Off-road drivers, farmers and trailer owners need to pull a stuck vehicle free or draw a load onto a trailer, often with a different vehicle each time. They need a detachable electric winch in a mounting cradle: two people carry it to a vehicle's hitch receiver, pin it in, connect it to the battery and work it from a hand remote. Between jobs it travels in the load space. It pulls along the ground and never hoists.

The user must be able to draw the rope out by hand. If the remote is released under load, the load must stay where it is. Work happens in rain, mud and dust. The vehicle already carries a 12 V lead with a two-pole 175 A connector, and the remote has a three-pin plug.

The maker is a general metalworking shop that cuts its own gears. Tooling must suit a few thousand pieces a year, and assembly is by hand at a bench.

| Item | Target or limit |
|---|---|
| Yearly volume | 3,000 |
| Pull, first rope layer / full drum | at least 20 kN / 12.5 kN |
| Rope speed, first layer | at least 10 m/min unloaded, 1.5 m/min at full pull |
| Usable rope | at least 20 m |
| Current at full pull | at most 500 A, for 60 s at a time |
| Holding | full pull, power off |
| Releasing the rope | one gloved hand, at most 80 N |
| Receiver | 50.8 mm square; 15.9 mm pin, 63 mm inside the mouth |
| Gap from receiver mouth to rigid parts beside it | at least 75 mm |
| Overall length / height | at most 950 / 350 mm |
| Mass | at most 40 kg |

The designer's answer:

**Twenty kilonewtons from a car battery**

The pull and the current limit pull against each other, so I start there. I rate the winch at 22.2 kN, a little above the brief. A bought series-wound motor gives 7 N m at 1,400 rpm and idles at 9,000 rpm. It draws 5,040 W / 12 V = 420 A.

The rope is 8 mm galvanised 7 x 19. On a 70 mm barrel its first layer pulls at a radius of 39 mm, so the drum needs 22.2 kN x 39 mm = 866 N m. Three planetary stages, each with an 18-tooth sun, 33-tooth planets and a common 84-tooth ring, give 5.67³ = 182:1. The motor then offers 7 x 182 = 1,274 N m. If the gears lose a tenth and the drum's plain bushes rub at 0.2, about 1,010 N m is left.

A worm drive would hold the load by itself, but a self-locking worm wastes at least half its input. It would leave 637 N m, where even 20 kN needs 780. Two planetary stages of this size give 32:1 and under 6 kN. Stretching two stages to 182:1 takes a ring of about 225 teeth, 337 mm across. A 100 mm barrel would be kinder to the rope, but 20 kN would then need 1,080 N m.

Nineteen wraps fit between flanges 152 mm apart. Three layers hold 16.8 m and four hold 24.4 m, so 22 m of rope ends in the fourth, 8.5 mm below the flanges' rims. Five wraps, 1.2 m, stay on the drum. At a friction of 0.1 they cut 22.2 kN to 0.96 kN at the rope's anchor. The anchor is a tapped plate, 8 mm thick, behind the motor-side flange, and its screws turn from the drum's side. The rope lies in a milled groove 2 mm deep: under a flat plate the screws would have only 4 mm of thread instead of 6. The rope itself, of 1,960 N/mm² wire, breaks at about 45 kN, twice the rated pull, as the trade asks. A 6.35 mm rope would break at about 31 kN, only 1.4 times the pull.

The output sun carries 866 / 5.67 = 153 N m, or 3.8 kN at each of three planets. With 24 mm of face and a form factor of 0.31 that is about 340 MPa at the tooth root, which calls for case-hardened 16MnCr5. The two faster stages carry far less, so their planets are sintered and 8 mm wide.

**Holding the load, and letting the rope go**

The brake belongs on the fast shaft, where the full load is only 866 / 182 = 4.8 N m. It takes 88 mm of length with its coupling and bearing. With brake and switch box both set out beyond the motor, and the drum still centred on the fairlead, the unit would be about 1.1 m long. So the brake goes inside the drum and the box goes over the motor. The price is that brake heat ends up next to the rope.

Four phenolic shoes run in a 48 mm bore. When the load turns the shaft back, two-lobed cams spread them. The throw is 3.5 mm on a 24 mm radius, so the least friction that locks is 3.5 / 24 = 0.15. With the lobes' own rubbing I estimate 0.23, against an assumed 0.35 for dry lining. A coupling with two long dogs carries cam and shoes round when winding in. Paying out, it swings back 40° and pushes the shoes ahead, which eases the cam. A sealed 6005 bearing keeps gear grease off the shoes.

With the shaft locked to the drum, the gear train is rigid. Unhooking the motor would therefore not free the rope. I release the ring gear instead, because it holds the reaction of all three stages. A lock ring bridges 24 dogs on the gear support and 24 on the ring gear's hub. The reaction of 861 N m at about 59 mm puts 610 N on each dog, some 27 MPa over 3.7 x 6 mm. The lever turns a nylon cam ring that pushes the lock ring back 5 mm, clear of the hub by 1.3 mm. Six springs push it home again when the dogs line up.

**From the drum to the hitch pin**

The rope leaves under the drum, 55 mm above the cradle's floor. Over the top it would leave at 133 mm and tip the winch 2.4 times as hard.

With the rope against the motor-side flange, that support takes 85% of the pull, 18.9 kN at axis height. The rear foot bolt sees 18.9 x 94 / 114.3 = 15.5 kN, or 268 MPa in an M10. A class 4.6 bolt would yield at 240, so I take class 8.8. Two A356 supports hold the drum in glass-filled nylon bushes, and two forged tie bars join them at the top.

The cradle is one folded channel of 6 mm S355, with its front wall raised to carry a ductile-iron fairlead. The shank is 50 mm square tube with a 6 mm wall. The rope runs 89 mm above its centre, so it bends under 1.98 kN m. With the direct pull that makes about 180 MPa, or about 250 MPa when the rope pulls from the end of the fairlead's throat, 51 mm off centre; S355 yields at 355. That is for a straight pull: each degree sideways adds 22.2 kN x sin 1° x 0.3 m = 0.12 kN m at the receiver's mouth, so the widest angle allowed has to be worked out and marked on the cradle. The shank's pin hole lies 153 mm behind the cradle.

A loop of 32 mm tube at each end gives each carrier a handle. On the ground the shank alone, only 50 mm wide, would let the unit rock onto a handle strap, so a rubber foot as deep as the shank is bolted under each end of the cradle.

**Making it at 3,000 a year**

- Cradle, straps, bracket and box base are laser cut and folded, each from one thickness, with no inside radius below that thickness.
- The supports are gravity die cast. That allows heat treatment, which ordinary pressure die castings don't take well, and asks for draft, ribs and stock on bores and soles.
- The ring gear is a plain tube, bought quenched and tempered. Its hub is a separate piece, so that a broach can pass right through the teeth. Six 4 mm spring pins join the two, at 861 / (6 x 0.0687) = 2.09 kN each.
- Suns and output planets are hobbed and case hardened; small planets, output carrier and brake cam are sintered with straight walls.
- The coupling is investment cast, because its dogs are too long to press from powder.
- Cam ring, knob, drum bushes and box cover are injection moulded.

Motor, solenoids, bearing, wrapped bushes, rope, hook, rubber feet, connectors and fasteners are bought. Two 450 A changeover solenoids reverse the field.

**Putting it together**

Cradle, handles and drum are welded and coated first, and the rubber feet are bolted under the cradle. The motor is bolted to its support, the rope is clamped and wound, and the brake slides into the drum as a stack. The clutch and ring gear are built on the gear support. Both supports close on the drum and the tie bars go on. The three gear stages then enter from the open end, followed by the cover. The solenoid box is mounted and wired. Nuts go into pockets in the feet that stop them turning, so the winch is bolted to its cradle from below with one spanner. Last, the rope is threaded through the fairlead and the hook pinned on.

**Against the brief**

- Volume: not costed; the press tools for the sintered output carrier and brake cam are spread over only 3,000 pieces a year, and the tooling's share in each winch has to be worked out.
- Pull: motor and gears reach it by these sums, 22.2 kN on the first layer and 866 / 0.063 = 13.7 kN on the fourth, against 20 and 12.5; the cradle is to be tested.
- Speed: met at full pull, 1.88 m/min against 1.5. Unloaded it is to be tested: 9,000 / 182 x 0.245 m = 12.1 m/min, less what grease, brake shoes and drum seal drag.
- Usable rope: met, 20.5 m against 20: of the 22 m, 1.2 m stays on the drum and about 0.3 m lies at the anchor and between drum and hook.
- Current: met, 420 A against 500. The 60 s run is to be tested: some 4 kW of loss would warm the 5.1 kg motor by about 100 K, and the 175 A connector is overloaded for that minute. A thermal switch in the plug must cut the remote's supply before the contacts overheat; its temperature, and the way of its two wires into the box, have to be worked out.
- Holding: to be tested, dry and wet, since it rests on the lining's friction.
- Release force: to be tested; I estimate just under 60 N, against 80, with greased ramps. The pull that then draws the rope out by hand, turning gears and rotor along with the drum, isn't shown yet and has to be measured.
- Receiver: met, 50 mm shank for 50.8 mm and 16.5 mm hole for the 15.9 mm pin.
- Gap: met, 85 mm against 75 at the handles, which stand 5 mm behind the cradle.
- Length and height: met, 810 and 320 mm against 950 and 350; the box's top lies at 301 mm, and the socket cap's rubber strap stands above it.
- Mass: missed. I estimate 45.9 kg, of which the cradle is about 9.5 kg. At least 5.9 kg must go, and whatever the thermal switch, timer, drum seal and splash guard add: first from the cradle's ends, which the pull hardly loads, then from the other steel parts. The strength and twist of what is left then have to be worked out.

Some weak spots remain. Powering out under load turns the load's work into heat in the drum, so lowering must go in short runs with pauses. A timer on the run-out solenoid must enforce them, set by a heating test at full pull. Neither the clutch nor the drum's ends are sealed against water: the clutch must be kept greased, and after a soaking the brake must be run dry before it is trusted. A seal at the drum's motor end must keep water from the shoes, at the cost of some drag, and holding must be tested wet too. Only 1 mm is free between the drum's end and the motor, and the split bush lets water past, so the seal's form and seat have to be worked out. The switch box has an open notch, 99 x 8 mm, at the foot of its front wall; a splash guard must keep spray and mud there from the solenoids, and its form has to be worked out. The open cradle can twist between shank and supports, under up to 18.9 kN x 94 mm = 1.78 kN m; its stress must be calculated first, and a proof pull must then settle it.

Not yet in the model, and all needed before release:
- for safety: thermal switch, run-out timer, drum seal, mark for the widest pull angle;
- for the brief: lighter cradle and other steel parts, splash guard at the switch box's notch.

design.py (build123d, millimetres) builds the pieces and their assembly, and ends with product, the parts list, where each made piece names the folder of its shop programs. Its other words: bodies: what moves as one, the first standing still; joins: how the copies of a body hold; joints: a tree, each at 0 in the pose drawn; after: joints that move first; holds_by: the pair that keeps a setting, or hand, or load; loose: taken away before the rest moves; stops: copies that meet at the end of a range; couples: gears, screws, belts and cables; followers: pushed along until they touch; springs: their two ends; cables: drawn only; order: each copy with the way it comes from, and how far; show: about six seconds of the product at work; stands: false if it is held, hung or bolted down; mounted: what a wall, door or bench holds; slack: loose by nature, but captive; planet: wheels on a carrier; in_place: wound, tied or threaded where it sits; carries: the load of its use; yearly: how many are made in a year; spec: the ratings, loads, sizes and flows of such a product. Part 1 of 3:

FILE: design.py
"""Detachable 12 V, 22.2 kN winch in its carrying cradle."""
from math import acos, cos, degrees, pi, radians, sin, tan

from build123d import *

# Pieces on the winch's axis have z along it and y up; a name that ends in _AT is a place along that axis.

UP = (Align.CENTER, Align.CENTER, Align.MIN)
DOWN = (Align.CENTER, Align.CENTER, Align.MAX)
CLEAR = {3: 3.4, 5: 5.5, 6: 6.6, 8: 8.5, 10: 11}  # clearance holes
DRAFT = 1

# Shank, for a 2 in class III receiver and its 5/8 in pin; the cradle stands 90 clear of the mouth, and the sole reaches under the winch's weight
SHANK, SHANK_WALL, SHANK_R, SHANK_END, SHANK_MITRE = 50, 6, 9, 285, 45
HITCH_HOLE, HITCH_HOLE_Y = 16.5, 250

# Cradle; heights count from the top of its floor. Winch and fairlead are centred on it.
CRADLE_L, CRADLE_W, CRADLE_T, CRADLE_R = 700, 194, 6, 8
REAR_H, FRONT_H, RAISED_H, RAISED_L, RAISED_R = 65, 25, 92, 284, 28
FLOOR_Z = SHANK + CRADLE_T
FLOOR_HALF = CRADLE_W / 2 - CRADLE_T - CRADLE_R
SHANK_START = SHANK / 2 * tan(radians(SHANK_MITRE)) - FLOOR_HALF
FOOT_X, FOOT_Y = 90, 114.3 / 2
HANDLE_X, HANDLE_Y = 327, 55
RUBBER_FOOT, RUBBER_FOOT_STUD, RUBBER_FOOT_X = (50, SHANK), 28, 270  # as deep as the shank, so that the unit doesn't rock on the ground
FLOOR_HOLES = [(i * x, j * y, 13) for x, y in ((FOOT_X, FOOT_Y), (HANDLE_X, HANDLE_Y), (302, 46)) for i in (-1, 1) for j in (-1, 1)]
FLOOR_HOLES += [(x, FOOT_Y, 13) for x in (-54, 54, 166)] + [(-270, -53, 13), (270, -53, 13), (-250, -63, 13), (0, 8, 13), (195, 52, 20), (218, 27, 20)]
FLOOR_HOLES += [(x, 0, CLEAR[10]) for x in (-RUBBER_FOOT_X, RUBBER_FOOT_X)]
REAR_HOLES = [(-310, 45, 12), (310, 45, 12), (206, 36, 21), (233, 36, 21), (260, 36, 21)]
WINDOW = (136, 36)

# Fairlead
THROAT_Z, THROAT, FAIRLEAD, FAIRLEAD_T = 58, (110, 20), (152, 60), 20
FAIRLEAD_X, FAIRLEAD_DROP, FAIRLEAD_EAR_R, FAIRLEAD_EAR_T = 104, 8, 14, 8
LABEL, LABEL_Y, LABEL_T = (76, 18), -26, 13

# Handles
TUBE_D, TUBE_WALL, TUBE_R, TUBE_LEG, LEG_Y, LEAN = 32, 1.5, 60, 108, 86, 5
STRAP_T, STRAP_R, STRAP_IN, STRAP_OUT, STRAP_BEND = 10, 16, 22, 20, 32
STRAP_SHOULDER, TONGUE_W, TONGUE_L = 4, 26.6, 34

# Supports; z = 0 is the face toward the drum
AXIS_H, SUPPORT_AT, SUPPORT_T, SUPPORT_R, RECESS_R, WEB = 94, 78, 35, 80, 77, 5
FOOT_OUT, FOOT_IN, FOOT_T, FLARE_H, FLARE, ARCH_H = 85, 42, 9, 28, 4, 13
POCKET_W, POCKET_TOP, POCKET_DEEP, WASHER_SEAT_W = 17.4, 26, 25, 21
TIE_R, EAR_R, EAR_T, BLEND_R = 90, 8, 11, 12
TIE_Y = TIE_R * cos(pi / 4)
SEAT_D, HUB_R, HUB_Z, RIB, HOLLOW_R, ANCHOR_ROOM = 66, 39, 16, 4, 49.5, 22
STOCK, SEAT_CUTTER = 0.8, 6
AXIS_Z = FLOOR_Z + AXIS_H
OUTER_AT = SUPPORT_AT + SUPPORT_T

# Tie bars
BAR_D, BAR_W, BAR_RISE, TAB_T, TAB_END, BAR_DRAFT = 14, 15, 20, 5, 8, 5
FORGE_STOCK = 1.8
TAB_AT = SUPPORT_AT + EAR_T

# Motor
MOTOR_D, MOTOR_L, MOTOR_SEAT, MOTOR_BOLT_R, MOTOR_BOLT_ANGLE = 114, 132, 6, 45, 75
MOTOR_AT = -OUTER_AT - MOTOR_SEAT
TERMINAL_ANGLE, TERMINAL_AT, TERMINAL_R, TERMINAL_SEAT = 160, (113, 83, 53), 81, 7.5
GROUND_ANGLE, GROUND_AT = 195, 24
SPINDLE_D, SPINDLE_FLATS, SPINDLE_L = 14, 11, 32

# Drum and rope
ROPE_D, WRAPS, LAYERS, FLANGE_D, FLANGE_T = 8, 19, 4, 151, 8
BARREL_D, BARREL_BORE, COLLAR_D, JOURNAL_D, BRAKE_D = 70, 44, 68, 60, 48
BUSH_L, BUSH_LIP, BUSH_LIP_D, BUSH_PLAY, BUSH_DRAFT, END_PLAY = 21, 2, 74, 0.2, 0.21, 0.6
DRUM_FROM, SLOT_W = -116, 22
ANCHOR_XY, ANCHOR_W, ANCHOR_T, ANCHOR_GROOVE, ANCHOR_PITCH, ANCHOR_ANGLE = (51, 24), 16, 8, 2, 16, -45
ROPE_SLOT, ROPE_SLOT_Y, ROPE_SLANT = (42, 9.2), -6, 25
FLANGE_AT = WRAPS * ROPE_D / 2
COIL_R = BARREL_D / 2 + LAYERS * ROPE_D
COLLAR_AT = SUPPORT_AT + HUB_Z - BUSH_LIP - END_PLAY

# Brake
COUPLING_AT, COUPLING_L, COUPLING_D, DOG_R, DOG_ANGLE, DOG_SWING, DOG_LEAD = -108, 22, 46, 17, 24, 40, 2
CAM_T, CAM_W, CAM_THROW, CAM_DISC_T, CAM_GAP, BRAKE_FLOAT = 14, 16, 3.5, 6, 0.3, 1.5
SHOE_T, SHOE_PLAY, SHOE_RELIEF, SHOE_EYE_D, SHOE_EYE_LOW, NOTCH_R, BALANCE_D, BALANCE = 11, 0.25, 1, 23, 11, 15.8, 7, (8.5, 15)
BRAKE_SPRING_D, BRAKE_SPRING_L, BRAKE_SPRING_Y, BRAKE_WIRE, POCKET_SLACK = 3.5, 5.5, 15.25, 0.3, 3.5
BEARING_BORE, BEARING_D, BEARING_W, HUB_COLLAR_D, HUB_COLLAR_T = 25, 47, 12, 31, 2  # ball bearing 6005
NOTCH_ANGLE = (DOG_ANGLE + DOG_SWING) / 2
CAM_L = 2 * SHOE_T + SHOE_PLAY
CAM_AT = COUPLING_AT + COUPLING_L + BRAKE_FLOAT
HUB_AT = CAM_AT + CAM_DISC_T + CAM_L
BEARING_AT = HUB_AT + CAM_L + HUB_COLLAR_T
DOGS_END = HUB_AT + CAM_L - 4
HEX, HEX_PLAY = 8, 0.1

# Clutch
DOGS, DOG_ROOT, DOG_TIP, CLUTCH_DOG_W, DOG_PLAY, GAP_ROOT, GAP_R = 24, 55.5, 62, 7.5, 0.5, 53, 2.5
BOSS_H, LOCK_AT, LOCK_T, LOCK_R, LUG_R, LUG_W, LOCK_TRAVEL = 11, 120, 8, 68, 74, 8, 5
SPRING_R, SPRING_D, SPRING_WIRE, SPRING_SEAT = 63, 6, 0.7, 10
CAM_RING_R, CAM_RING_L, CAM_WALL, RAMP_R, SWING, CREST = 78, 19.5, 3, 71.5, 60, 0.6
RAMP_FOOT, RAMP_TOP = 36, 46
LEVER_R, LEVER_ANGLE, LEVER_TIP_R, KNOB_L, KNOB_D, KNOB_FLOOR = 101, 135, 10, 58, (16, 21), 4
CAM_RING_AT = OUTER_AT + 0.3
BOSS_AT = OUTER_AT + BOSS_H
SPRING_L = LOCK_AT - OUTER_AT + SPRING_SEAT

# Ring gear, its hub and the retainer
HOUSING_D, HOUSING_END, RIM_AT, RIM_T, COVER_T, GASKET_T, COVER_SCREW_R = 145, 208, 133, 6, 3, 0.5, 68.7
NECK_BORE, NECK_STEP_D, SHOULDER_D, LIP_T, CARRIER_ROOM_D, SPIGOT_L = 90, 102.4, 128, 4, 111, 3
RING_PIN_D, RING_PIN_L, RING_PIN_WALL, RING_PIN_CHAMFER, RING_PIN_SLOT, RING_PIN_SINK, RING_PIN_DEEP = 4, 16, 0.8, 0.75, 0.48, 0.5, 12
RETAINER_D, RETAINER_BORE, RETAINER_T, RETAINER_SCREW_R = 101.6, 62, 8.5, 39.5
NECK_AT = BOSS_AT + 0.3
RING_AT = RIM_AT + RIM_T
SHOULDER_AT = LOCK_AT + LOCK_T + 0.7

# Three planetary stages
MODULE, SUN, PLANET, BACKLASH = 1.5, 18, 33, 0.1
RING = SUN + 2 * PLANET
STAGE = 1 + RING / SUN
ORBIT = MODULE * (SUN + PLANET) / 2
RING_BORE = MODULE * (RING - 2)
FLOAT, WASHER_T, WASHER_D, CARRIER_BORE, SUN_BORE, DISC_D, DISC_T = 0.25, 1, 47.4, 31, 13, 30, 3
OUTPUT_R, OUTPUT_PLATE, OUTPUT_W, OUTPUT_CHEEK, OUTPUT_PIN, OUTPUT_BUSH, POST_R = 54, 10.5, 24, 5, 12, 14, 43.5
PLATE_R, PLATE_T, PLANET_W, CHEEK_T, PIN_D, PLANET_BORE = 48, 5, 8, 2.5, 8, 10
PIN_UNDER, PIN_LEAD, BUSH_FIT, PRESS = 0.02, 0.5, 0.02, 0.03  # the pins are ground to f6, as wrapped bushes ask; their holes are reamed smaller still
OUTPUT_L = OUTPUT_PLATE + OUTPUT_W + 2 * FLOAT + OUTPUT_CHEEK
STAGE_L = PLATE_T + PLANET_W + 2 * FLOAT + CHEEK_T
OUTPUT_AT = RIM_AT
MIDDLE_AT = OUTPUT_AT + OUTPUT_L + WASHER_T
INPUT_AT = MIDDLE_AT + STAGE_L + WASHER_T
DISC_AT = HOUSING_END + GASKET_T - DISC_T
SUN_AT = [OUTPUT_AT + OUTPUT_PLATE + FLOAT, MIDDLE_AT + PLATE_T + FLOAT, INPUT_AT + PLATE_T + FLOAT, DISC_AT]
SUN_L = [b - a - FLOAT for a, b in zip(SUN_AT, SUN_AT[1:])]
SHAFT_BUSH_L = (SUN_AT[2] - SUN_AT[0] - FLOAT) / 3
SHAFT_AT = MOTOR_AT + SPINDLE_L + 2 * FLOAT
SHAFT_L = DISC_AT - FLOAT - SHAFT_AT
DRUM_TO = OUTPUT_AT + OUTPUT_PLATE - 0.5

# Solenoid box; its origin is the middle of its rim
BOX, BOX_H, BOX_WALL, BOX_R, BOX_X, BOX_Y, BOX_RISE = (157, 115), 67, 2.5, 4, -181.5, -26.5, 84
FRONT_NOTCH, SOCKET_Y, SOCKET_Z, SOCKET_HOLE, SOCKET_PITCH = (99, 8), 19, 47, 22, 41
REAR_NOTCH, REAR_NOTCH_X = (70, 15), -30
BASE_T, BASE_R, BASE_LEG, BASE_TAB, BASE_SCREW_UP, CLINCH_HOLE = 1.5, 1.5, 18, 50, 10, 6.4
BASE_TABS = [(0, BOX[0] / 2, 0, (0,)), (90, BOX[1] / 2, -38, (-14, 14))]  # way, wall, middle and screws of each tab
BASE_BOLTS = [(0, -37), (0, -13)]
BUFFER, BUFFER_XY, FUSE, FUSE_XY, FUSE_EAR = (20, 25), (-56, -BOX_Y), (12, 30, 25), (-66, -15), 22
BRACKET_T, BRACKET_W, BRACKET_R, CROSSBAR_X = 4, 19, 6, -22
SOLENOID_X, SOLENOID_Y, SOLENOID_D, SOLENOID_L, SOLENOID_H, SOLENOID_SCREWS = 32, 12, 44, 60, 26, (-10, -32)
STUD_RISE, STUD_SEAT, STUD_L, COMMON_Y, COMMON_ANGLE, COIL_Y, COIL_STUD_L, BUS_T, BUS_W = 13, 4, 14, -9, 45, -36, 8, 2, 15
LEADS = {"plus": (-57, 11), "A": (-43, 9.5), "F1": (-28, 9.5), "F2": (-13, 9.5), "ground": (-1, 2.5)}  # x in the grommet, and diameter
LEAD_Z, GROMMET_IN, GROMMET_LIP, GROMMET_SLIT = 8.5, 6, 2, 1.5
PLUG, PLUG_AT = (55, 50, 25), (-222, 205, AXIS_Z + 72)

# Hook
HOOK_AT, CLEVIS_D, CLEVIS_W, CLEVIS_GAP, CLEVIS_PIN, FERRULE_L = (70, -235, 13), 26, 30, 11, 8, 54
PIN_L, PIN_HOLE_AT, SPLIT_WIRE = 35, 31.5, 1.75
HOOK_ROWS = [(0, -12, 9), (-6, -22, 8.5), (-18, -33, 8.5), (-22, -47, 9), (-14, -61, 9), (0, -66, 8.5), (13, -60, 7), (19, -48, 5.5), (20, -35, 3)]


def polar(r, angle):
    return r * cos(radians(angle)), r * sin(radians(angle))


def turned(*profile):
    """A solid of revolution about z, from (radius, z) corners."""
    with BuildPart() as part:
        with BuildSketch(Plane.XZ):
            Polygon(*profile, align=None)
        revolve(axis=Axis.Z)
    return part.part


def ring(outer, bore, length):
    return turned((bore / 2, 0), (outer / 2, 0), (outer / 2, length), (bore / 2, length))


def bent(flat, t, r, angle, leg):
    """Section of a sheet that lies on y = 0 and bends up from x = 0."""
    with BuildSketch() as section:
        with BuildLine():
            run = Line((-flat, t / 2), (0, t / 2))
            arc = JernArc(run @ 1, (1, 0), r + t / 2, angle)
            PolarLine(arc @ 1, leg, angle)
        trace(line_width=t)
    return section.sketch


def past_bend(t, r, angle):
    """The sheet's underside where that bend ends, with x along the leg."""
    return Pos(0, 0, r + t) * Rot(0, -angle, 0) * Pos(0, 0, -r - t)


def teeth(count, root, tip, thin, sag):
    """Involute teeth at 20 degrees, the first on +x; sag is the depth of the round root."""
    pitch = MODULE * count / 2
    base, foot, step = pitch * cos(radians(20)), root + sag, 360 / count

    def half(r):
        pressure = acos(min(base / r, 1))
        return degrees((pi * MODULE / 2 - thin) / (2 * pitch) + tan(radians(20)) - radians(20) - tan(pressure) + pressure)

    radii = [foot + (tip - foot) * k / 5 for k in range(6)]
    with BuildSketch() as gear:
        with BuildLine() as line:
            edges = []
            for a in (k * step for k in range(count)):
                edges += [Edge.make_spline([polar(r, a + side * half(r)) for r in radii]) for side in (-1, 1)]
                edges.append(Edge.make_three_point_arc(polar(tip, a - half(tip)), polar(tip, a), polar(tip, a + half(tip))))
                edges.append(Edge.make_three_point_arc(polar(foot, a + half(foot)), polar(root, a + step / 2), polar(foot, a + step - half(foot))))
            add(edges)
        make_face(line.edges())
    return gear.sketch


def outer_teeth(count):
    return teeth(count, MODULE * (count / 2 - 1.25), MODULE * (count / 2 + 1), BACKLASH, 0.5)


def ring_teeth():
    return teeth(RING, MODULE * (RING / 2 - 1), MODULE * (RING / 2 + 1.25), -BACKLASH, 0)


def spline_hole():
    return teeth(SUN, MODULE * (SUN / 2 - 0.8), MODULE * (SUN / 2 + 1.05), 0, 0)


# ---- Cradle

def front_wall():
    """The front wall's outline, from the floor's top up."""
    with BuildSketch() as wall:
        Rectangle(CRADLE_L, FRONT_H, align=(Align.CENTER, Align.MIN))
        Rectangle(RAISED_L, RAISED_H, align=(Align.CENTER, Align.MIN))
        fillet(wall.vertices().group_by(Axis.Y)[1].sort_by(Axis.X)[1:3], RAISED_R)
        fillet(wall.vertices().group_by(Axis.Y)[-1], 3)
        with Locations((0, THROAT_Z)):
            RectangleRounded(*WINDOW, 6, mode=Mode.SUBTRACT)
        with Locations((0, THROAT_Z - FAIRLEAD_DROP)), GridLocations(2 * FAIRLEAD_X, 0, 2, 1):
            Circle(CLEAR[10] / 2, mode=Mode.SUBTRACT)
    return wall.sketch


def make_cradle():
    with BuildPart() as cradle:
        with BuildSketch(Plane.YZ):
            add(Pos(FLOOR_HALF, -CRADLE_T) * bent(FLOOR_HALF, CRADLE_T, CRADLE_R, 90, REAR_H - CRADLE_R))
            add(mirror(Pos(FLOOR_HALF, -CRADLE_T) * bent(FLOOR_HALF, CRADLE_T, CRADLE_R, 90, 1), Plane.YZ, mode=Mode.PRIVATE))
        extrude(amount=CRADLE_L / 2, both=True)
        with BuildSketch(Plane.XZ.offset(CRADLE_W / 2)):
            add(front_wall())
            Rectangle(CRADLE_L, 2 * CRADLE_R, mode=Mode.SUBTRACT)
        extrude(amount=-CRADLE_T)
        for x, y, d in FLOOR_HOLES:
            with Locations((x, y)):
                Cylinder(d / 2, CRADLE_T, align=DOWN, mode=Mode.SUBTRACT)
        for x, z, d in REAR_HOLES:
            with Locations((x, CRADLE_W / 2, z)):
                Cylinder(d / 2, 3 * CRADLE_T, rotation=(90, 0, 0), mode=Mode.SUBTRACT)
    return cradle.part


def make_shank():
    with BuildPart() as shank:
        with BuildSketch(Plane.XZ.offset(FLOOR_HALF)):
            RectangleRounded(SHANK, SHANK, SHANK_R)
            RectangleRounded(SHANK - 2 * SHANK_WALL, SHANK - 2 * SHANK_WALL, SHANK_R - SHANK_WALL, mode=Mode.SUBTRACT)
        extrude(amount=-FLOOR_HALF - SHANK_END)
        split(bisect_by=Plane((0, SHANK_START, 0), z_dir=(0, *polar(1, SHANK_MITRE))))
        with Locations((0, HITCH_HOLE_Y)):
            Cylinder(HITCH_HOLE / 2, 2 * SHANK, rotation=(0, 90, 0), mode=Mode.SUBTRACT)
    return shank.part


def strap_plan():
    """The handle strap up to its bend; the screws stand on x = 0."""
    inner, outer = LEG_Y - TUBE_D / 2, LEG_Y + TUBE_D / 2
    half = [(-STRAP_IN, inner), (STRAP_OUT + 5, outer), (STRAP_BEND, outer), (STRAP_BEND, inner), (STRAP_OUT, inner)]
    with BuildSketch() as plan:
        Polygon(*[(x, -y) for x, y in half], *half[::-1], align=None)
        fillet([v for v in plan.vertices() if v.X == STRAP_OUT], 6)
    return plan.sketch


STRAP_LEG = Pos(STRAP_BEND, 0, 0) * past_bend(STRAP_T, STRAP_R, 90 - LEAN)


def make_handle_strap():
    with BuildPart() as strap:
        extrude(strap_plan(), STRAP_T)
        for y in (-LEG_Y, LEG_Y):
            with BuildSketch(Plane.XZ.offset(y)):
                add(Pos(STRAP_BEND, 0) * bent(1, STRAP_T, STRAP_R, 90 - LEAN, STRAP_SHOULDER))
            extrude(amount=TUBE_D / 2, both=True)
            with Locations(STRAP_LEG * Pos(STRAP_SHOULDER + TONGUE_L / 2, y)):  # tongue inside the tube
                Box(TONGUE_L, TONGUE_W, STRAP_T, align=UP)
        with GridLocations(0, 2 * HANDLE_Y, 1, 2):
            Hole(10 / 2)
    return strap.part


def make_handle_tube():
    # Its ends stay open beside the strap's tongues, and drain
    top = TUBE_LEG + TUBE_R
    with BuildPart() as tube:
        with BuildLine():
            FilletPolyline((0, -LEG_Y), (top, -LEG_Y), (top, LEG_Y), (0, LEG_Y), radius=TUBE_R)
        with BuildSketch(Plane.YZ), Locations((-LEG_Y, 0)):
            Circle(TUBE_D / 2)
            Circle(TUBE_D / 2 - TUBE_WALL, mode=Mode.SUBTRACT)
        sweep()
    return tube.part


def fairlead_casting():
    parting = Plane.XY.offset(FAIRLEAD_EAR_T / 2)
    ear = [(0, -12), (FAIRLEAD_X - 18, -12), (FAIRLEAD_X + 2, -32), (FAIRLEAD_X + 20, -8), (FAIRLEAD_X - 14, 24), (0, 24)]
    with BuildPart() as rim:
        for depth in (FAIRLEAD_T - parting.origin.Z, -parting.origin.Z):
            with BuildSketch(parting):
                SlotOverall(*FAIRLEAD)
            extrude(amount=depth, taper=3)
            with BuildSketch(parting):
                SlotOverall(*THROAT)
            extrude(amount=depth, taper=-3, mode=Mode.SUBTRACT)
        fillet(rim.faces().sort_by(Axis.Z)[-1].inner_wires()[0].edges(), 12)
        fillet(rim.faces().sort_by(Axis.Z)[-1].outer_wire().edges(), 6)
        fillet(rim.faces().sort_by(Axis.Z)[0].inner_wires()[0].edges(), 3.5)
        with BuildSketch(Plane.XY.offset(LABEL_T)), Locations((0, LABEL_Y - 4)):
            Rectangle(LABEL[0] - 2, LABEL[1] + 6)
        extrude(amount=FAIRLEAD_T, taper=-3, mode=Mode.SUBTRACT)
    with BuildSketch(parting) as ears:
        Polygon(*ear[1:-1], *[(-x, y) for x, y in ear[-2:0:-1]], align=None)
        fillet(ears.vertices(), FAIRLEAD_EAR_R)
        Rectangle(THROAT[0] + 28, FAIRLEAD[1], mode=Mode.SUBTRACT)
    with BuildSketch(parting) as label, Locations((0, LABEL_Y)):
        RectangleRounded(*LABEL, 2)
    with BuildPart() as fairlead:
        add(rim.part)
        extrude(ears.sketch, FAIRLEAD_EAR_T / 2, both=True, taper=3)
        extrude(label.sketch, LABEL_T - parting.origin.Z, taper=3)
        extrude(label.sketch, -parting.origin.Z, taper=3)
    return fairlead.part


def make_fairlead():
    with BuildPart() as fairlead:
        add(fairlead_casting())
        with Locations((0, -FAIRLEAD_DROP)), GridLocations(2 * FAIRLEAD_X, 0, 2, 1):
            Hole(CLEAR[10] / 2)
    return fairlead.part


# ---- Supports and tie bars

FOOT = [(x, y - AXIS_H) for x, y in ((FOOT_IN, 5), (FOOT_IN, -2 * STOCK), (FOOT_OUT - 3, -2 * STOCK), (FOOT_OUT, 3), (FOOT_OUT, FOOT_T), (SUPPORT_R, FLARE_H))]

def support_outline():
    side = [(25, ARCH_H - AXIS_H), *FOOT, (SUPPORT_R, 0)]
    with BuildSketch() as outline:
        with BuildLine():
            Polyline(*[(-x, y) for x, y in side[::-1]], *side)
            CenterArc((0, 0), SUPPORT_R, 0, 180)
        make_face()
    return outline.sketch


def nut_pockets():
    """The foot pockets' mouths, at the tip of the flare; their walls hold an M10 nut's flats."""
    floor = FOOT_T + 1.5 * STOCK - AXIS_H
    with BuildSketch(Plane.XY.offset(-FLARE)) as pockets:
        with Locations((0, floor)), GridLocations(2 * FOOT_Y, 0, 2, 1):
            RectangleRounded(POCKET_W, POCKET_TOP - AXIS_H - floor, 1.5, align=(Align.CENTER, Align.MIN))
    return pockets.sketch


def boss(d, z, to):
    """A drafted boss whose free end lies at z."""
    return turned((0, z), (d / 2, z), (d / 2 + abs(to - z) * tan(radians(2 * DRAFT)), to), (0, to))


def support_top(gear_end):
    return SUPPORT_T + (BOSS_H if gear_end else MOTOR_SEAT)

def ears():
    """Both ears for the tie bars, blended into the crown."""
    crown = SUPPORT_R - 0.3
    with BuildSketch() as outline:
        with Locations((TIE_Y + EAR_R, TIE_Y + EAR_R)):
            RectangleRounded(6 * EAR_R, 6 * EAR_R, EAR_R, align=Align.MAX)
        mirror(about=Plane.YZ)
        Circle(crown)
        fillet([v for v in outline.vertices() if v.Y > 0 and abs(Vector(v).length - crown) < 0.01], BLEND_R)
        Rectangle(4 * crown, 6 * EAR_R, mode=Mode.SUBTRACT)
        Rectangle(6 * EAR_R, 4 * crown, mode=Mode.SUBTRACT)
        Rectangle(4 * crown, 2 * crown, align=(Align.CENTER, Align.MAX), mode=Mode.SUBTRACT)
    return outline.sketch


def dog_gaps():
    """The gaps between the clutch dogs, alike on the gear support and the ring gear's hub"""
    with BuildSketch() as gaps, PolarLocations(GAP_ROOT, DOGS):
        RectangleRounded(2 * (DOG_TIP - GAP_ROOT), CLUTCH_DOG_W + DOG_PLAY, GAP_R, align=(Align.MIN, Align.CENTER))
    return gaps.sketch


def support_casting(gear_end):
    """Either support as cast: a ribbed cup round a bearing hub, open toward the drum."""
    floor, top = SUPPORT_T - WEB, support_top(gear_end)
    crown, ribs = top + STOCK * gear_end, HUB_Z + 1 if gear_end else ANCHOR_ROOM
    heel = [*FOOT[1:], (FOOT_IN, FLARE_H - AXIS_H - 2)]
    toe = [(x, y - AXIS_H) for x, y in ((FOOT_IN + 1, -STOCK), (FOOT_OUT - 3.5, -STOCK), (FOOT_OUT - 1, 3), (FOOT_OUT - 1, FOOT_T - 1), (FOOT_OUT - 1.3, FOOT_T), (FOOT_IN + 1, FOOT_T))]
    with BuildPart() as support:
        extrude(support_outline(), SUPPORT_T, taper=DRAFT)
        extrude(ears(), EAR_T, dir=(0, 0, 1), taper=DRAFT)
        for side in (-1, 1):
            for z, corners in ((-FLARE, toe), (0, heel)):
                with BuildSketch(Plane.XY.offset(z)):
                    Polygon(*[(side * x, y) for x, y in corners[::side]], align=None)
            loft(ruled=True)
        with BuildSketch(Plane.XY.offset(SUPPORT_T)):
            Circle(DOG_TIP if gear_end else MOTOR_D / 2)
        extrude(amount=crown - SUPPORT_T, taper=DRAFT)
        add(turned((0, 0), (RECESS_R, 0), (RECESS_R - 1, floor - 2), (RECESS_R - 3, floor), (HOLLOW_R, floor), (HOLLOW_R - 0.5, top - WEB), (0, top - WEB)), mode=Mode.SUBTRACT)
        add(boss(2 * HUB_R, HUB_Z - STOCK, top - 1))
        for inner, outer, z, to, width in ((HUB_R, RECESS_R - 0.5, ribs, floor + 1, RIB), (HUB_R, HOLLOW_R, max(ribs, HUB_Z + 3), top - 1, 3 * RIB)):  # ribs and screw pads
            with BuildSketch(Plane.XY.offset(z)), PolarLocations((inner + outer) / 2, 6, 30 if gear_end else MOTOR_BOLT_ANGLE):
                Rectangle(outer - inner + 3, width)
            extrude(amount=to - z, taper=-2 * DRAFT)
        if gear_end:
            with PolarLocations(SPRING_R, 6, 30):
                add(boss(12, floor - SPRING_SEAT, floor + 1))
        add(boss(SEAT_D - 4, crown, HUB_Z - 1), mode=Mode.SUBTRACT)
        extrude(nut_pockets(), POCKET_DEEP + FLARE, taper=DRAFT, mode=Mode.SUBTRACT)
    return support.part


def machined_support(gear_end):
    with BuildPart() as support:
        add(support_casting(gear_end))
        Hole(SEAT_D / 2)
        Cylinder(HUB_R + 1, HUB_Z, align=UP, mode=Mode.SUBTRACT)
        with Locations((0, -AXIS_H - 5)):  # soles
            Box(4 * FOOT_OUT, 10, 4 * SUPPORT_T, mode=Mode.SUBTRACT)
        with BuildSketch(Plane.XY.offset(POCKET_DEEP - 1)):  # washer slots, as high as the cutter
            with Locations((0, FOOT_T + SEAT_CUTTER / 2 - AXIS_H)), GridLocations(2 * FOOT_Y, 0, 2, 1):
                SlotCenterToCenter(WASHER_SEAT_W, SEAT_CUTTER)
        extrude(amount=-POCKET_DEEP - FLARE, mode=Mode.SUBTRACT)
        with Locations(*[Location((x, -AXIS_H, FOOT_X - SUPPORT_AT), (-90, 0, 0)) for x in (-FOOT_Y, FOOT_Y)]):
            Cylinder(CLEAR[10] / 2, FOOT_T + 1, align=UP, mode=Mode.SUBTRACT)
        with Locations((-TIE_Y, TIE_Y), (TIE_Y, TIE_Y)):
            Hole(CLEAR[6] / 2)
    return support.part


def make_motor_support():
    with BuildPart() as support:
        add(machined_support(False))
        with PolarLocations(MOTOR_BOLT_R, 2, MOTOR_BOLT_ANGLE):
            Hole(6 / 2)
    return support.part


def make_gear_support():
    with BuildPart() as support:
        add(machined_support(True))
        split(bisect_by=Plane.XY.offset(SUPPORT_T + BOSS_H), keep=Keep.BOTTOM)
        extrude(Pos(0, 0, SUPPORT_T) * dog_gaps(), BOSS_H, mode=Mode.SUBTRACT)
        with Locations((0, 0, SUPPORT_T + BOSS_H)), PolarLocations(RETAINER_SCREW_R, 6, 30):
            Cylinder(6 / 2, 18, align=DOWN, mode=Mode.SUBTRACT)
            Cylinder(5 / 2, 21, align=DOWN, mode=Mode.SUBTRACT)
        with Locations((0, 0, SUPPORT_T - SPRING_SEAT)), PolarLocations(SPRING_R, 6, 30):
            Cylinder((SPRING_D + 0.5) / 2, SPRING_SEAT, align=UP, mode=Mode.SUBTRACT)
    return support.part


def tie_bar_forging():
    inner, outer, low = TAB_AT - FORGE_STOCK, TAB_AT + TAB_T + FORGE_STOCK, -BAR_RISE - TAB_END
    with BuildPart() as bar:
        Cylinder(BAR_D / 2, 2 * SUPPORT_AT, rotation=(0, 90, 0))
        with Locations((-SUPPORT_AT, 0), (SUPPORT_AT, 0)):
            Sphere(BAR_D / 2)
        with BuildSketch() as head:
            Polygon((SUPPORT_AT - 4, -4), (inner, -4), (inner, low), (outer, low), (outer, 4), (SUPPORT_AT - 4, 4), align=None)
            fillet(head.vertices().group_by(Axis.X)[-1].sort_by(Axis.Y)[-1], 11)
            fillet(head.vertices().sort_by_distance((inner, -4))[0], 3)
            mirror(about=Plane.YZ)
        extrude(amount=BAR_W / 2, both=True, taper=BAR_DRAFT)
    return bar.part


def make_tie_bar():
    with BuildPart() as bar:
        add(tie_bar_forging())
        with BuildSketch():
            with Locations((0, -BAR_RISE - 7)):
                RectangleRounded(2 * TAB_AT, 2 * BAR_RISE - 2, SEAT_CUTTER / 2)
            with GridLocations(2 * (TAB_AT + TAB_T + 5), 0, 2, 1):
                Rectangle(10, 4 * BAR_RISE)
        extrude(amount=BAR_W, both=True, mode=Mode.SUBTRACT)
        with Locations((0, -BAR_RISE)):
            Cylinder(CLEAR[6] / 2, 3 * TAB_AT, rotation=(0, 90, 0), mode=Mode.SUBTRACT)
    return bar.part


# ---- Drum

def drum_profile():
    """Half the outside, from the barrel toward an end."""
    return [(BARREL_D / 2, FLANGE_AT), (COLLAR_D / 2, FLANGE_AT), (COLLAR_D / 2, COLLAR_AT), ((JOURNAL_D - BUSH_PLAY) / 2, COLLAR_AT)]


def brake_bore():
    """From the motor end: a lead-in for the shoes, their track, and the bearing's seat."""
    return [(BRAKE_D / 2 + 1.5, DRUM_FROM), (BRAKE_D / 2, DRUM_FROM + 4), (BRAKE_D / 2, BEARING_AT - 1.5), (BEARING_D / 2, BEARING_AT - 0.5), (BEARING_D / 2, BEARING_AT + BEARING_W)]


def make_drum_tube():
    half, journal = drum_profile(), (JOURNAL_D - BUSH_PLAY) / 2
    outside = [(journal - 1, DRUM_FROM), (journal, DRUM_FROM + 1), *[(r, -z) for r, z in half[::-1]], *half, (journal, DRUM_TO - 1), (journal - 1, DRUM_TO)]
    inside = [(BRAKE_D / 2, DRUM_TO), (BRAKE_D / 2, OUTPUT_AT - 2), (BARREL_BORE / 2, OUTPUT_AT - 2), (BARREL_BORE / 2, BEARING_AT + BEARING_W), *brake_bore()[::-1]]
    with BuildPart() as tube:
        add(turned(*outside, *inside))
        with Locations((0, 0, OUTPUT_AT - FLOAT)), PolarLocations(JOURNAL_D / 2, 3):
            Box(JOURNAL_D / 2, SLOT_W, 2 * OUTPUT_PLATE, align=UP, mode=Mode.SUBTRACT)
    return tube.part


def make_drum_flange():
    return ring(FLANGE_D, COLLAR_D + 0.3, FLANGE_T)


ANCHOR_SCREWS = [(ANCHOR_XY[0] + side * ANCHOR_PITCH / 2, ANCHOR_XY[1]) for side in (-1, 1)]


def anchor_flange_plan():
    """The motor-side flange, with the slot that leads the rope's end out to its anchor"""
    with BuildSketch() as plan:
        add(make_drum_flange().faces().sort_by(Axis.Z)[0])
        with Locations((ANCHOR_XY[0], ROPE_SLOT_Y)):
            SlotOverall(*ROPE_SLOT, rotation=90, mode=Mode.SUBTRACT)
    return plan.sketch


def make_anchor_flange():
    with BuildPart() as flange:
        extrude(anchor_flange_plan(), FLANGE_T, dir=(0, 0, 1))
        with Locations((0, 0, FLANGE_T)), Locations(*ANCHOR_SCREWS):
            CounterSinkHole(CLEAR[6] / 2, 2.24 * 6 / 2, counter_sink_angle=90)
    return flange.part


def make_drum_bush():
    bore, seat = JOURNAL_D / 2, SEAT_D / 2
    with BuildPart() as bush:
        add(turned((bore + BUSH_DRAFT, -BUSH_LIP), (BUSH_LIP_D / 2, -BUSH_LIP), (BUSH_LIP_D / 2, 0), (seat, 0), (seat - BUSH_DRAFT, BUSH_L), (bore, BUSH_L)))
        with BuildSketch(Plane.XY.offset(-BUSH_LIP)):  # a split lets it spring to its seat, and lies at the bottom, where it drains
            Rectangle(1.5, BUSH_LIP_D, align=(Align.CENTER, Align.MIN))
        extrude(amount=BUSH_LIP + BUSH_L, taper=-DRAFT, mode=Mode.SUBTRACT)
    return bush.part


def anchor_plan():
    with BuildSketch() as plan:
        SlotCenterToCenter(ANCHOR_PITCH, ANCHOR_W)
    return plan.sketch


def make_rope_anchor():
    """A tapped clamp plate behind the flange; its screws are turned from the drum's side, so the rope is changed in place"""
    with BuildPart() as anchor:
        extrude(anchor_plan(), ANCHOR_T)
        with GridLocations(ANCHOR_PITCH, 0, 2, 1):
            Hole(6 / 2)
        with Locations((0, 0, ANCHOR_T - ANCHOR_GROOVE + ROPE_D / 2)):  # the rope's groove
            Cylinder(ROPE_D / 2, 2 * ANCHOR_W, rotation=(90, 0, 0), mode=Mode.SUBTRACT)
    return anchor.part


def make_rope():
    # The wound layers as full rings
    inside, outside = ROPE_D / 2 + 0.2, -FLANGE_T - ROPE_D / 2
    run = (inside - outside) / tan(radians(ROPE_SLANT))
    with BuildPart() as rope:
        with BuildSketch(Plane.XZ):
            with BuildLine():
                Polyline((COIL_R - 2, 0), (BARREL_D / 2, 0), (BARREL_D / 2, WRAPS * ROPE_D), (COIL_R - 2, WRAPS * ROPE_D))
                for k in range(WRAPS):
                    ThreePointArc((COIL_R - 2, k * ROPE_D), (COIL_R, (k + 0.5) * ROPE_D), (COIL_R - 2, (k + 1) * ROPE_D))
            make_face()
        revolve(axis=Axis.Z)
        with BuildLine(Plane.YZ.offset(ANCHOR_XY[0])) as tail:  # through the flange and under the anchor
            FilletPolyline((ROPE_SLOT_Y - run / 2 - 4, inside), (ROPE_SLOT_Y - run / 2, inside), (ROPE_SLOT_Y + run / 2, outside), (ANCHOR_XY[1] + ANCHOR_W, outside), radius=2 * ROPE_D)
        with BuildSketch(Plane(tail.line @ 0, z_dir=tail.line % 0)):
            Circle(ROPE_D / 2)
        sweep(path=tail.line)
    return rope.part


# ---- Brake and shaft

def flatted(d, flats):
    with BuildSketch() as section:
        Circle(d / 2)
        Rectangle(d, flats, mode=Mode.INTERSECT)
    return section.sketch


def hexagon(flats):
    with BuildSketch() as section:
        RegularPolygon(flats / 2, 6, major_radius=False, rotation=30)
    return section.sketch


def shaft_section(play):
    return Rot(0, 0, 30) * hexagon(HEX + play)


def sector(r, start, end):
    """What lies outside the radius r between two angles."""
    with BuildSketch() as wedge:
        Polygon((0, 0), polar(BRAKE_D, start), polar(BRAKE_D, end), align=None)
        Circle(r, mode=Mode.SUBTRACT)
    return wedge.sketch


def spindle_hole():
    return flatted(SPINDLE_D + 0.1, SPINDLE_FLATS + 0.1)


def coupling_casting():
    with BuildPart() as coupling:
        Cylinder(COUPLING_D / 2, COUPLING_L, align=UP)
        with BuildSketch():
            with PolarLocations(0, 2):
                add(sector(DOG_R, NOTCH_ANGLE - DOG_ANGLE, NOTCH_ANGLE - 0.1))
            Circle(COUPLING_D / 2, mode=Mode.INTERSECT)
        extrude(amount=DOGS_END - COUPLING_AT)
        Hole((SPINDLE_FLATS - 1) / 2)
    return coupling.part


def make_coupling():
    with BuildPart() as coupling:
        add(coupling_casting())
        extrude(spindle_hole(), COUPLING_L, mode=Mode.SUBTRACT)
    return coupling.part


def lobes():
    """Turned back by the load, two round lobes wedge the shoes into the drum; with their own rubbing, they lock from a friction of 0.23."""
    with BuildSketch() as section:
        SlotCenterToCenter(2 * CAM_THROW, CAM_T)
        Rectangle(CAM_W, 2 * CAM_T, mode=Mode.INTERSECT)
    return section.sketch


def make_brake_cam():
    """Winding in, the dogs drive the disc's notches. Paying out, they first swing back and push the shoes ahead; that swing leaves 1.7 of wear."""
    with BuildPart() as cam:
        with BuildSketch() as disc:
            Circle(COUPLING_D / 2)
            with PolarLocations(0, 2):
                add(sector(NOTCH_R, -NOTCH_ANGLE - DOG_LEAD, NOTCH_ANGLE), mode=Mode.SUBTRACT)
            fillet([v for v in disc.vertices() if abs(v.Y) > 1], 0.5)
        extrude(amount=CAM_DISC_T)
        extrude(lobes(), CAM_DISC_T + CAM_L)
        extrude(shaft_section(HEX_PLAY), CAM_DISC_T + CAM_L, mode=Mode.SUBTRACT)
    return cam.part


def make_brake_hub():
    """The cam's far half; its sealed bearing centres the shaft in the drum and keeps the gears' grease from the shoes."""
    with BuildPart() as hub:
        extrude(lobes(), CAM_L)
        with Locations((0, 0, CAM_L)):
            Cylinder(HUB_COLLAR_D / 2, HUB_COLLAR_T, align=UP)
            Cylinder(BEARING_BORE / 2, HUB_COLLAR_T + BEARING_W, align=UP)
        extrude(shaft_section(HEX_PLAY), CAM_L + HUB_COLLAR_T + BEARING_W, mode=Mode.SUBTRACT)
    return hub.part


def shoe_holes():
    with BuildSketch() as holes:
        Circle(SHOE_EYE_D / 2)
        with Locations((0, -SHOE_EYE_LOW)):
            Rectangle(SHOE_EYE_D + 1, SHOE_EYE_LOW + CAM_T / 2 + CAM_GAP, align=(Align.CENTER, Align.MIN), mode=Mode.INTERSECT)
        with Locations((0, BALANCE[1])), GridLocations(2 * BALANCE[0], 0, 2, 1):
            Circle(BALANCE_D / 2)
    return holes.sketch


def make_brake_shoe():
    """Its upper arc brakes; its lower half clears the drum and balances it, so that speed doesn't fling it out.
    A pair lies face to face, one upside down, and the springs in their offset pockets push them opposite ways; the second pair mirrors the first."""
    with BuildPart() as shoe:
        with BuildSketch():
            Circle(BRAKE_D / 2)
            with Locations((0, SHOE_RELIEF)):
                Circle(BRAKE_D / 2, mode=Mode.INTERSECT)
            add(sector(NOTCH_R, -NOTCH_ANGLE, NOTCH_ANGLE + DOG_LEAD), mode=Mode.SUBTRACT)
            add(sector(NOTCH_R, 180 - NOTCH_ANGLE - DOG_LEAD, 180 + NOTCH_ANGLE), mode=Mode.SUBTRACT)
        extrude(amount=SHOE_T, taper=0.6)
        extrude(shoe_holes(), SHOE_T, taper=-0.6, mode=Mode.SUBTRACT)
        with BuildSketch(), Locations((0, -POCKET_SLACK / 2)), GridLocations(0, 2 * BRAKE_SPRING_Y, 1, 2):
            Rectangle(BRAKE_SPRING_D + 0.6, BRAKE_SPRING_L + POCKET_SLACK)
        extrude(amount=BRAKE_SPRING_D / 2 + 0.3, mode=Mode.SUBTRACT)
    return shoe.part


def make_brake_spring():
    return ring(BRAKE_SPRING_D, BRAKE_SPRING_D - 2 * BRAKE_WIRE, BRAKE_SPRING_L)


def make_shaft():
    with BuildPart() as shaft:
        extrude(shaft_section(0), SHAFT_L)
    return shaft.part


def make_shaft_bush():
    with BuildPart() as bush:
        Cylinder((SUN_BORE - 0.1) / 2, SHAFT_BUSH_L, align=UP)
        extrude(shaft_section(HEX_PLAY), SHAFT_BUSH_L, mode=Mode.SUBTRACT)
    return bush.part


# ---- Clutch

def lock_ring_outline():
    with BuildSketch() as outline:
        Circle(LOCK_R)
        Circle(DOG_TIP + DOG_PLAY, mode=Mode.SUBTRACT)
        with PolarLocations(DOG_ROOT + DOG_PLAY, DOGS):
            RectangleRounded(LOCK_R - DOG_ROOT - 2, CLUTCH_DOG_W - DOG_PLAY, 1, align=(Align.MIN, Align.CENTER))
        with PolarLocations(LUG_R, 3):
            RectangleRounded(LUG_R - DOG_TIP, LUG_W, 1, align=(Align.MAX, Align.CENTER))
    return outline.sketch


def make_lock_ring():
    with BuildPart() as lock:
        extrude(lock_ring_outline(), LOCK_T)
    return lock.part


def make_clutch_spring():
    return ring(SPRING_D, SPRING_D - 2 * SPRING_WIRE, SPRING_L)


def ramp():
    """Between two stop posts: a long flat for IN, a rise so steep that the springs push the lever back down it, a crest and a flat for OUT."""
    low, face = LOCK_AT + LOCK_T - CAM_RING_AT, CAM_RING_L - 1
    high, tip = low - LOCK_TRAVEL, low - LOCK_TRAVEL - LOCK_T / 2
    steps = [(-5, face), (-5, low), (RAMP_FOOT, low), (RAMP_TOP, high - CREST), (50, high - CREST), (55, high), (SWING + 5, high), (SWING + 5, face)]
    with BuildPart() as track:
        with BuildSketch(Plane.YZ.rotated((0, 0, SWING / 2))):
            Polygon(*[(polar(RAMP_R, a - SWING / 2)[1], z) for a, z in steps], align=None)
        extrude(amount=CAM_RING_R)
        add(turned((RAMP_R - 1.3, 0), (RAMP_R + 1.3, 0), (RAMP_R + 1.6, face), (RAMP_R - 1.6, face)), mode=Mode.INTERSECT)
        for angle, side in ((0, -1), (SWING, 1)):
            with BuildSketch(Plane.XY.offset(tip)), Locations(Rot(0, 0, angle) * Pos(RAMP_R + 1.25, side * (LUG_W / 2 + 1.9))):
                Rectangle(7.5, 3.5)
            extrude(amount=face - tip, taper=-DRAFT / 2)
    return track.part


def cam_ring_outline():
    with BuildSketch() as arm:
        Polygon((0, 0), polar(CAM_RING_R - 1, -31), (LEVER_R + 16, 0), polar(CAM_RING_R - 1, 31), align=None)
        fillet(arm.vertices().sort_by(Axis.X)[-1], LEVER_TIP_R)
        Circle(CAM_RING_R)
        fillet([v for v in arm.vertices() if 0 < v.X < CAM_RING_R - 1], BLEND_R)
    return Rot(0, 0, LEVER_ANGLE) * arm.sketch


def make_cam_ring():
    inner, floor = CAM_RING_R - CAM_WALL, CAM_RING_L - CAM_WALL
    with BuildPart() as cam:
        extrude(cam_ring_outline(), CAM_RING_L, taper=DRAFT)
        add(turned((0, 0), (inner, 0), (inner - 0.3, floor), (SHOULDER_D / 2 + 0.3, floor), (SHOULDER_D / 2 + 0.3, CAM_RING_L), (0, CAM_RING_L)), mode=Mode.SUBTRACT)
        with PolarLocations(0, 3):
            add(ramp())
        with BuildSketch() as pockets, Locations(Rot(0, 0, LEVER_ANGLE)):
            for side in (-1, 1):
                Polygon(*[(x, side * y) for x, y in ((73.5, 30), (78, 8.5), (101, 8.5))[::side]], align=None)
            with Locations((85.5, 0)):
                Rectangle(14, 10)
        extrude(amount=floor, taper=DRAFT / 2, mode=Mode.SUBTRACT)
        with BuildSketch(), Locations(Rot(0, 0, LEVER_ANGLE) * Pos(LEVER_R, 0)):
            add(hexagon(10.6))
        extrude(amount=CAM_RING_L - KNOB_FLOOR, taper=DRAFT / 2, mode=Mode.SUBTRACT)
        with Locations(polar(LEVER_R, LEVER_ANGLE)):
            Hole(CLEAR[6] / 2)
    return cam.part


def make_knob():
    small, large = (d / 2 for d in KNOB_D)
    return turned((CLEAR[6] / 2, 0), (small, 0), (large, KNOB_L - 1), (large - 1, KNOB_L), (large - 3, KNOB_L), (small - 2.6, KNOB_FLOOR), (CLEAR[6] / 2, KNOB_FLOOR))


# ---- Gearbox

HUB_OUTSIDE = [(DOG_TIP, NECK_AT), (DOG_TIP, SHOULDER_AT), (SHOULDER_D / 2, SHOULDER_AT), (SHOULDER_D / 2, RIM_AT), (CAM_RING_R, RIM_AT),
               (CAM_RING_R, RING_AT), ((RING_BORE - 0.1) / 2, RING_AT), ((RING_BORE - 0.1) / 2, RING_AT + SPIGOT_L)]

HUB_INSIDE = [(CARRIER_ROOM_D / 2, RING_AT + SPIGOT_L), (CARRIER_ROOM_D / 2, BOSS_AT + RETAINER_T), (NECK_STEP_D / 2, BOSS_AT + RETAINER_T), (NECK_STEP_D / 2, NECK_AT + LIP_T),
              (NECK_BORE / 2 + 0.5, NECK_AT + LIP_T), (NECK_BORE / 2, NECK_AT + LIP_T - 0.5), (NECK_BORE / 2, NECK_AT)]

def make_ring_hub():
    """The ring gear's neck and rim are a piece of their own, for a broach to pass right through the teeth"""
    with BuildPart() as hub:
        add(turned(*HUB_OUTSIDE, *HUB_INSIDE))
        extrude(Pos(0, 0, NECK_AT) * dog_gaps(), SHOULDER_AT - NECK_AT, mode=Mode.SUBTRACT)
        with Locations(Location((0, 0, RIM_AT), (180, 0, 0))):
            with PolarLocations(COVER_SCREW_R, 6, 30):
                CounterSinkHole(CLEAR[3] / 2, 2.24 * 3 / 2, counter_sink_angle=90)
            with PolarLocations(COVER_SCREW_R, 6):
                Hole(RING_PIN_D / 2)
    return hub.part


def make_ring_gear():
    """Six spring pins carry its torque to the hub; six screws at each end hold hub and cover on."""
    with BuildPart() as gear:
        with Locations((0, 0, RING_AT)):
            Cylinder(HOUSING_D / 2, HOUSING_END - RING_AT, align=UP)
            with PolarLocations(COVER_SCREW_R, 6):
                Cylinder(RING_PIN_D / 2, RING_PIN_DEEP, align=UP, mode=Mode.SUBTRACT)
        for end, way in ((RING_AT, UP), (HOUSING_END, DOWN)):
            with Locations((0, 0, end)), PolarLocations(COVER_SCREW_R, 6, 30):
                Cylinder(3 / 2, 8, align=way, mode=Mode.SUBTRACT)
                Cylinder(2.5 / 2, 10, align=way, mode=Mode.SUBTRACT)
        extrude(Pos(0, 0, RING_AT) * ring_teeth(), HOUSING_END - RING_AT, dir=(0, 0, 1), mode=Mode.SUBTRACT)
    return gear.part


def make_retainer():
    spigot, step = (NECK_BORE - 0.2) / 2, LIP_T + 0.5
    with BuildPart() as retainer:
        add(turned((RETAINER_BORE / 2, 0), (spigot, 0), (spigot, step), (RETAINER_D / 2, step), (RETAINER_D / 2, RETAINER_T), (RETAINER_BORE / 2, RETAINER_T)))
        with Locations((0, 0, RETAINER_T)), PolarLocations(RETAINER_SCREW_R, 6, 30):
            CounterSinkHole(CLEAR[6] / 2, 2.24 * 6 / 2, counter_sink_angle=90)
    return retainer.part


def spur(count, width, bore):
    with BuildPart() as gear:
        extrude(outer_teeth(count), width, dir=(0, 0, 1))
        extrude(bore, width, mode=Mode.SUBTRACT)
    return gear.part


def make_output_sun():
    return spur(SUN, SUN_L[0], Circle(SUN_BORE / 2))


def make_middle_sun():
    return spur(SUN, SUN_L[1], Circle(SUN_BORE / 2))


def make_input_sun():
    return spur(SUN, SUN_L[2], shaft_section(HEX_PLAY))


def make_output_planet():
    return spur(PLANET, OUTPUT_W, Circle(OUTPUT_BUSH / 2))


def make_planet():
    return spur(PLANET, PLANET_W, Circle(PLANET_BORE / 2))


def carrier_pin(d, length):
    r = (d - PIN_UNDER) / 2
    return turned((0, 0), (r - PIN_LEAD, 0), (r, PIN_LEAD), (r, length - PIN_LEAD), (r - PIN_LEAD, length), (0, length))


def make_output_pin():
    return carrier_pin(OUTPUT_PIN, OUTPUT_L)


def make_planet_pin():
    return carrier_pin(PIN_D, STAGE_L)


def output_carrier_compact():
    """As pressed: a plate with three windows for the drum's fingers, and three posts."""
    with BuildPart() as carrier:
        with BuildSketch():
            Circle(JOURNAL_D / 2 + 0.1)
            Circle(BRAKE_D / 2 - 0.25, mode=Mode.SUBTRACT)
            with PolarLocations(JOURNAL_D / 2, 3):
                Rectangle(JOURNAL_D / 2, SLOT_W - 0.4, mode=Mode.SUBTRACT)
            Circle(HEX / 2 + 1.5)
        windows = extrude(amount=OUTPUT_PLATE, mode=Mode.PRIVATE)
        with BuildSketch():
            Circle(OUTPUT_R)
            with PolarLocations(2 * POST_R - OUTPUT_R, 3, 60):
                RectangleRounded(OUTPUT_R, 17, 2, align=(Align.MIN, Align.CENTER), mode=Mode.INTERSECT)
        extrude(amount=OUTPUT_L - OUTPUT_CHEEK)
        Cylinder(OUTPUT_R, OUTPUT_PLATE, align=UP)
        add(windows, mode=Mode.SUBTRACT)
    return carrier.part


def make_output_carrier():
    with BuildPart() as carrier:
        add(output_carrier_compact())
        with PolarLocations(ORBIT, 3):
            Hole((OUTPUT_PIN - PIN_UNDER - PRESS) / 2)
        with Locations((0, 0, OUTPUT_L - OUTPUT_CHEEK)), PolarLocations(POST_R, 3, 60):
            Cylinder(6 / 2, 13, align=DOWN, mode=Mode.SUBTRACT)
            Cylinder(5 / 2, 16, align=DOWN, mode=Mode.SUBTRACT)
    return carrier.part


def carrier_disc(r, t, bore, pin):
    with BuildPart() as disc:
        Cylinder(r, t, align=UP)
        extrude(bore, t, dir=(0, 0, 1), mode=Mode.SUBTRACT)
        with PolarLocations(ORBIT, 3):
            Hole((pin - PIN_UNDER - PRESS) / 2)
    return disc.part


def make_output_cheek():
    disc = carrier_disc(OUTPUT_R, OUTPUT_CHEEK, Circle(CARRIER_BORE / 2), OUTPUT_PIN)
    with BuildPart() as cheek:
        add(disc)
        with Locations((0, 0, OUTPUT_CHEEK)), PolarLocations(POST_R, 3, 60):
            CounterSinkHole(CLEAR[6] / 2, 2.24 * 6 / 2, counter_sink_angle=90)
    return cheek.part


def make_carrier_plate():
    return carrier_disc(PLATE_R, PLATE_T, spline_hole(), PIN_D)


def make_carrier_cheek():
    return carrier_disc(PLATE_R, CHEEK_T, Circle(CARRIER_BORE / 2), PIN_D)


def make_thrust_washer():
    return ring(WASHER_D, CARRIER_BORE - 0.5, WASHER_T)


def make_thrust_disc():
    """Hardened; it takes the input sun's and the shaft's end thrust off the cover."""
    return Cylinder(DISC_D / 2, DISC_T, align=UP)


def make_gasket():
    with BuildPart() as gasket:
        with BuildSketch():
            Circle(HOUSING_D / 2)
            Circle(COVER_SCREW_R - 8, mode=Mode.SUBTRACT)
            with PolarLocations(COVER_SCREW_R + 4, 6, 30):
                SlotCenterToCenter(8, CLEAR[3], mode=Mode.SUBTRACT)
        extrude(amount=GASKET_T)
    return gasket.part


def make_gearbox_cover():
    with BuildPart() as cover:
        Cylinder(HOUSING_D / 2 + 0.5, COVER_T, align=UP)
        with PolarLocations(COVER_SCREW_R, 6, 30):
            Hole(CLEAR[3] / 2)
    return cover.part


# ---- Solenoid box

BRACKET_AT = -TAB_AT - TAB_T
BRACKET_LEG = BOX_RISE - TIE_Y - BRACKET_T - BRACKET_R
BRACKET_HOLES = [(BOX_X + x - BRACKET_AT + BRACKET_T + BRACKET_R, -(BOX_Y + y + TIE_Y)) for x, y in BASE_BOLTS]
BRACKET_EYES = (0, -2 * TIE_Y)


def bracket_plan():
    """The bracket upside down, up to its bend: an arm under the box, and a crossbar to the second eye."""
    x, y = BRACKET_HOLES[-1]
    with BuildSketch() as plan:
        for end, eye, to in ((x, BRACKET_EYES[0], y), (CROSSBAR_X, BRACKET_EYES[1], 0)):
            with Locations((0, eye)):
                Rectangle(BRACKET_W / 2 - end, BRACKET_W, align=(Align.MAX, Align.CENTER))
            with Locations((end, (eye + to) / 2)):
                Rectangle(BRACKET_W, abs(eye - to) + BRACKET_W)
        fillet([v for v in plan.vertices() if v.X < -1], 4)
        with Locations(*BRACKET_HOLES):
            Circle(CLEAR[6] / 2, mode=Mode.SUBTRACT)
    return plan.sketch


def make_box_bracket():
    with BuildPart() as bracket:
        extrude(bracket_plan(), BRACKET_T)
        for y in BRACKET_EYES:
            with BuildSketch(Plane.XZ.offset(-y)):
                add(bent(1, BRACKET_T, BRACKET_R, 90, BRACKET_LEG))
            extrude(amount=BRACKET_W / 2, both=True)
            with Locations(past_bend(BRACKET_T, BRACKET_R, 90) * Pos(BRACKET_LEG, y)):
                Cylinder(BRACKET_W / 2, BRACKET_T, align=UP)
                Cylinder(CLEAR[6] / 2, BRACKET_T, align=UP, mode=Mode.SUBTRACT)
    return bracket.part


def tab_root(wall):
    """Where a base tab's bend starts, for the tab to lie on the cover's leaning wall."""
    return wall - BOX_WALL - (BASE_R + BASE_T) * tan(radians(45 + DRAFT / 2))


BASE_SCREWS = [Rot(0, 0, way) * Pos(tab_root(wall), middle + y) * past_bend(BASE_T, BASE_R, 90 + DRAFT) * Pos(BASE_SCREW_UP, 0) for way, wall, middle, ys in BASE_TABS for y in ys]
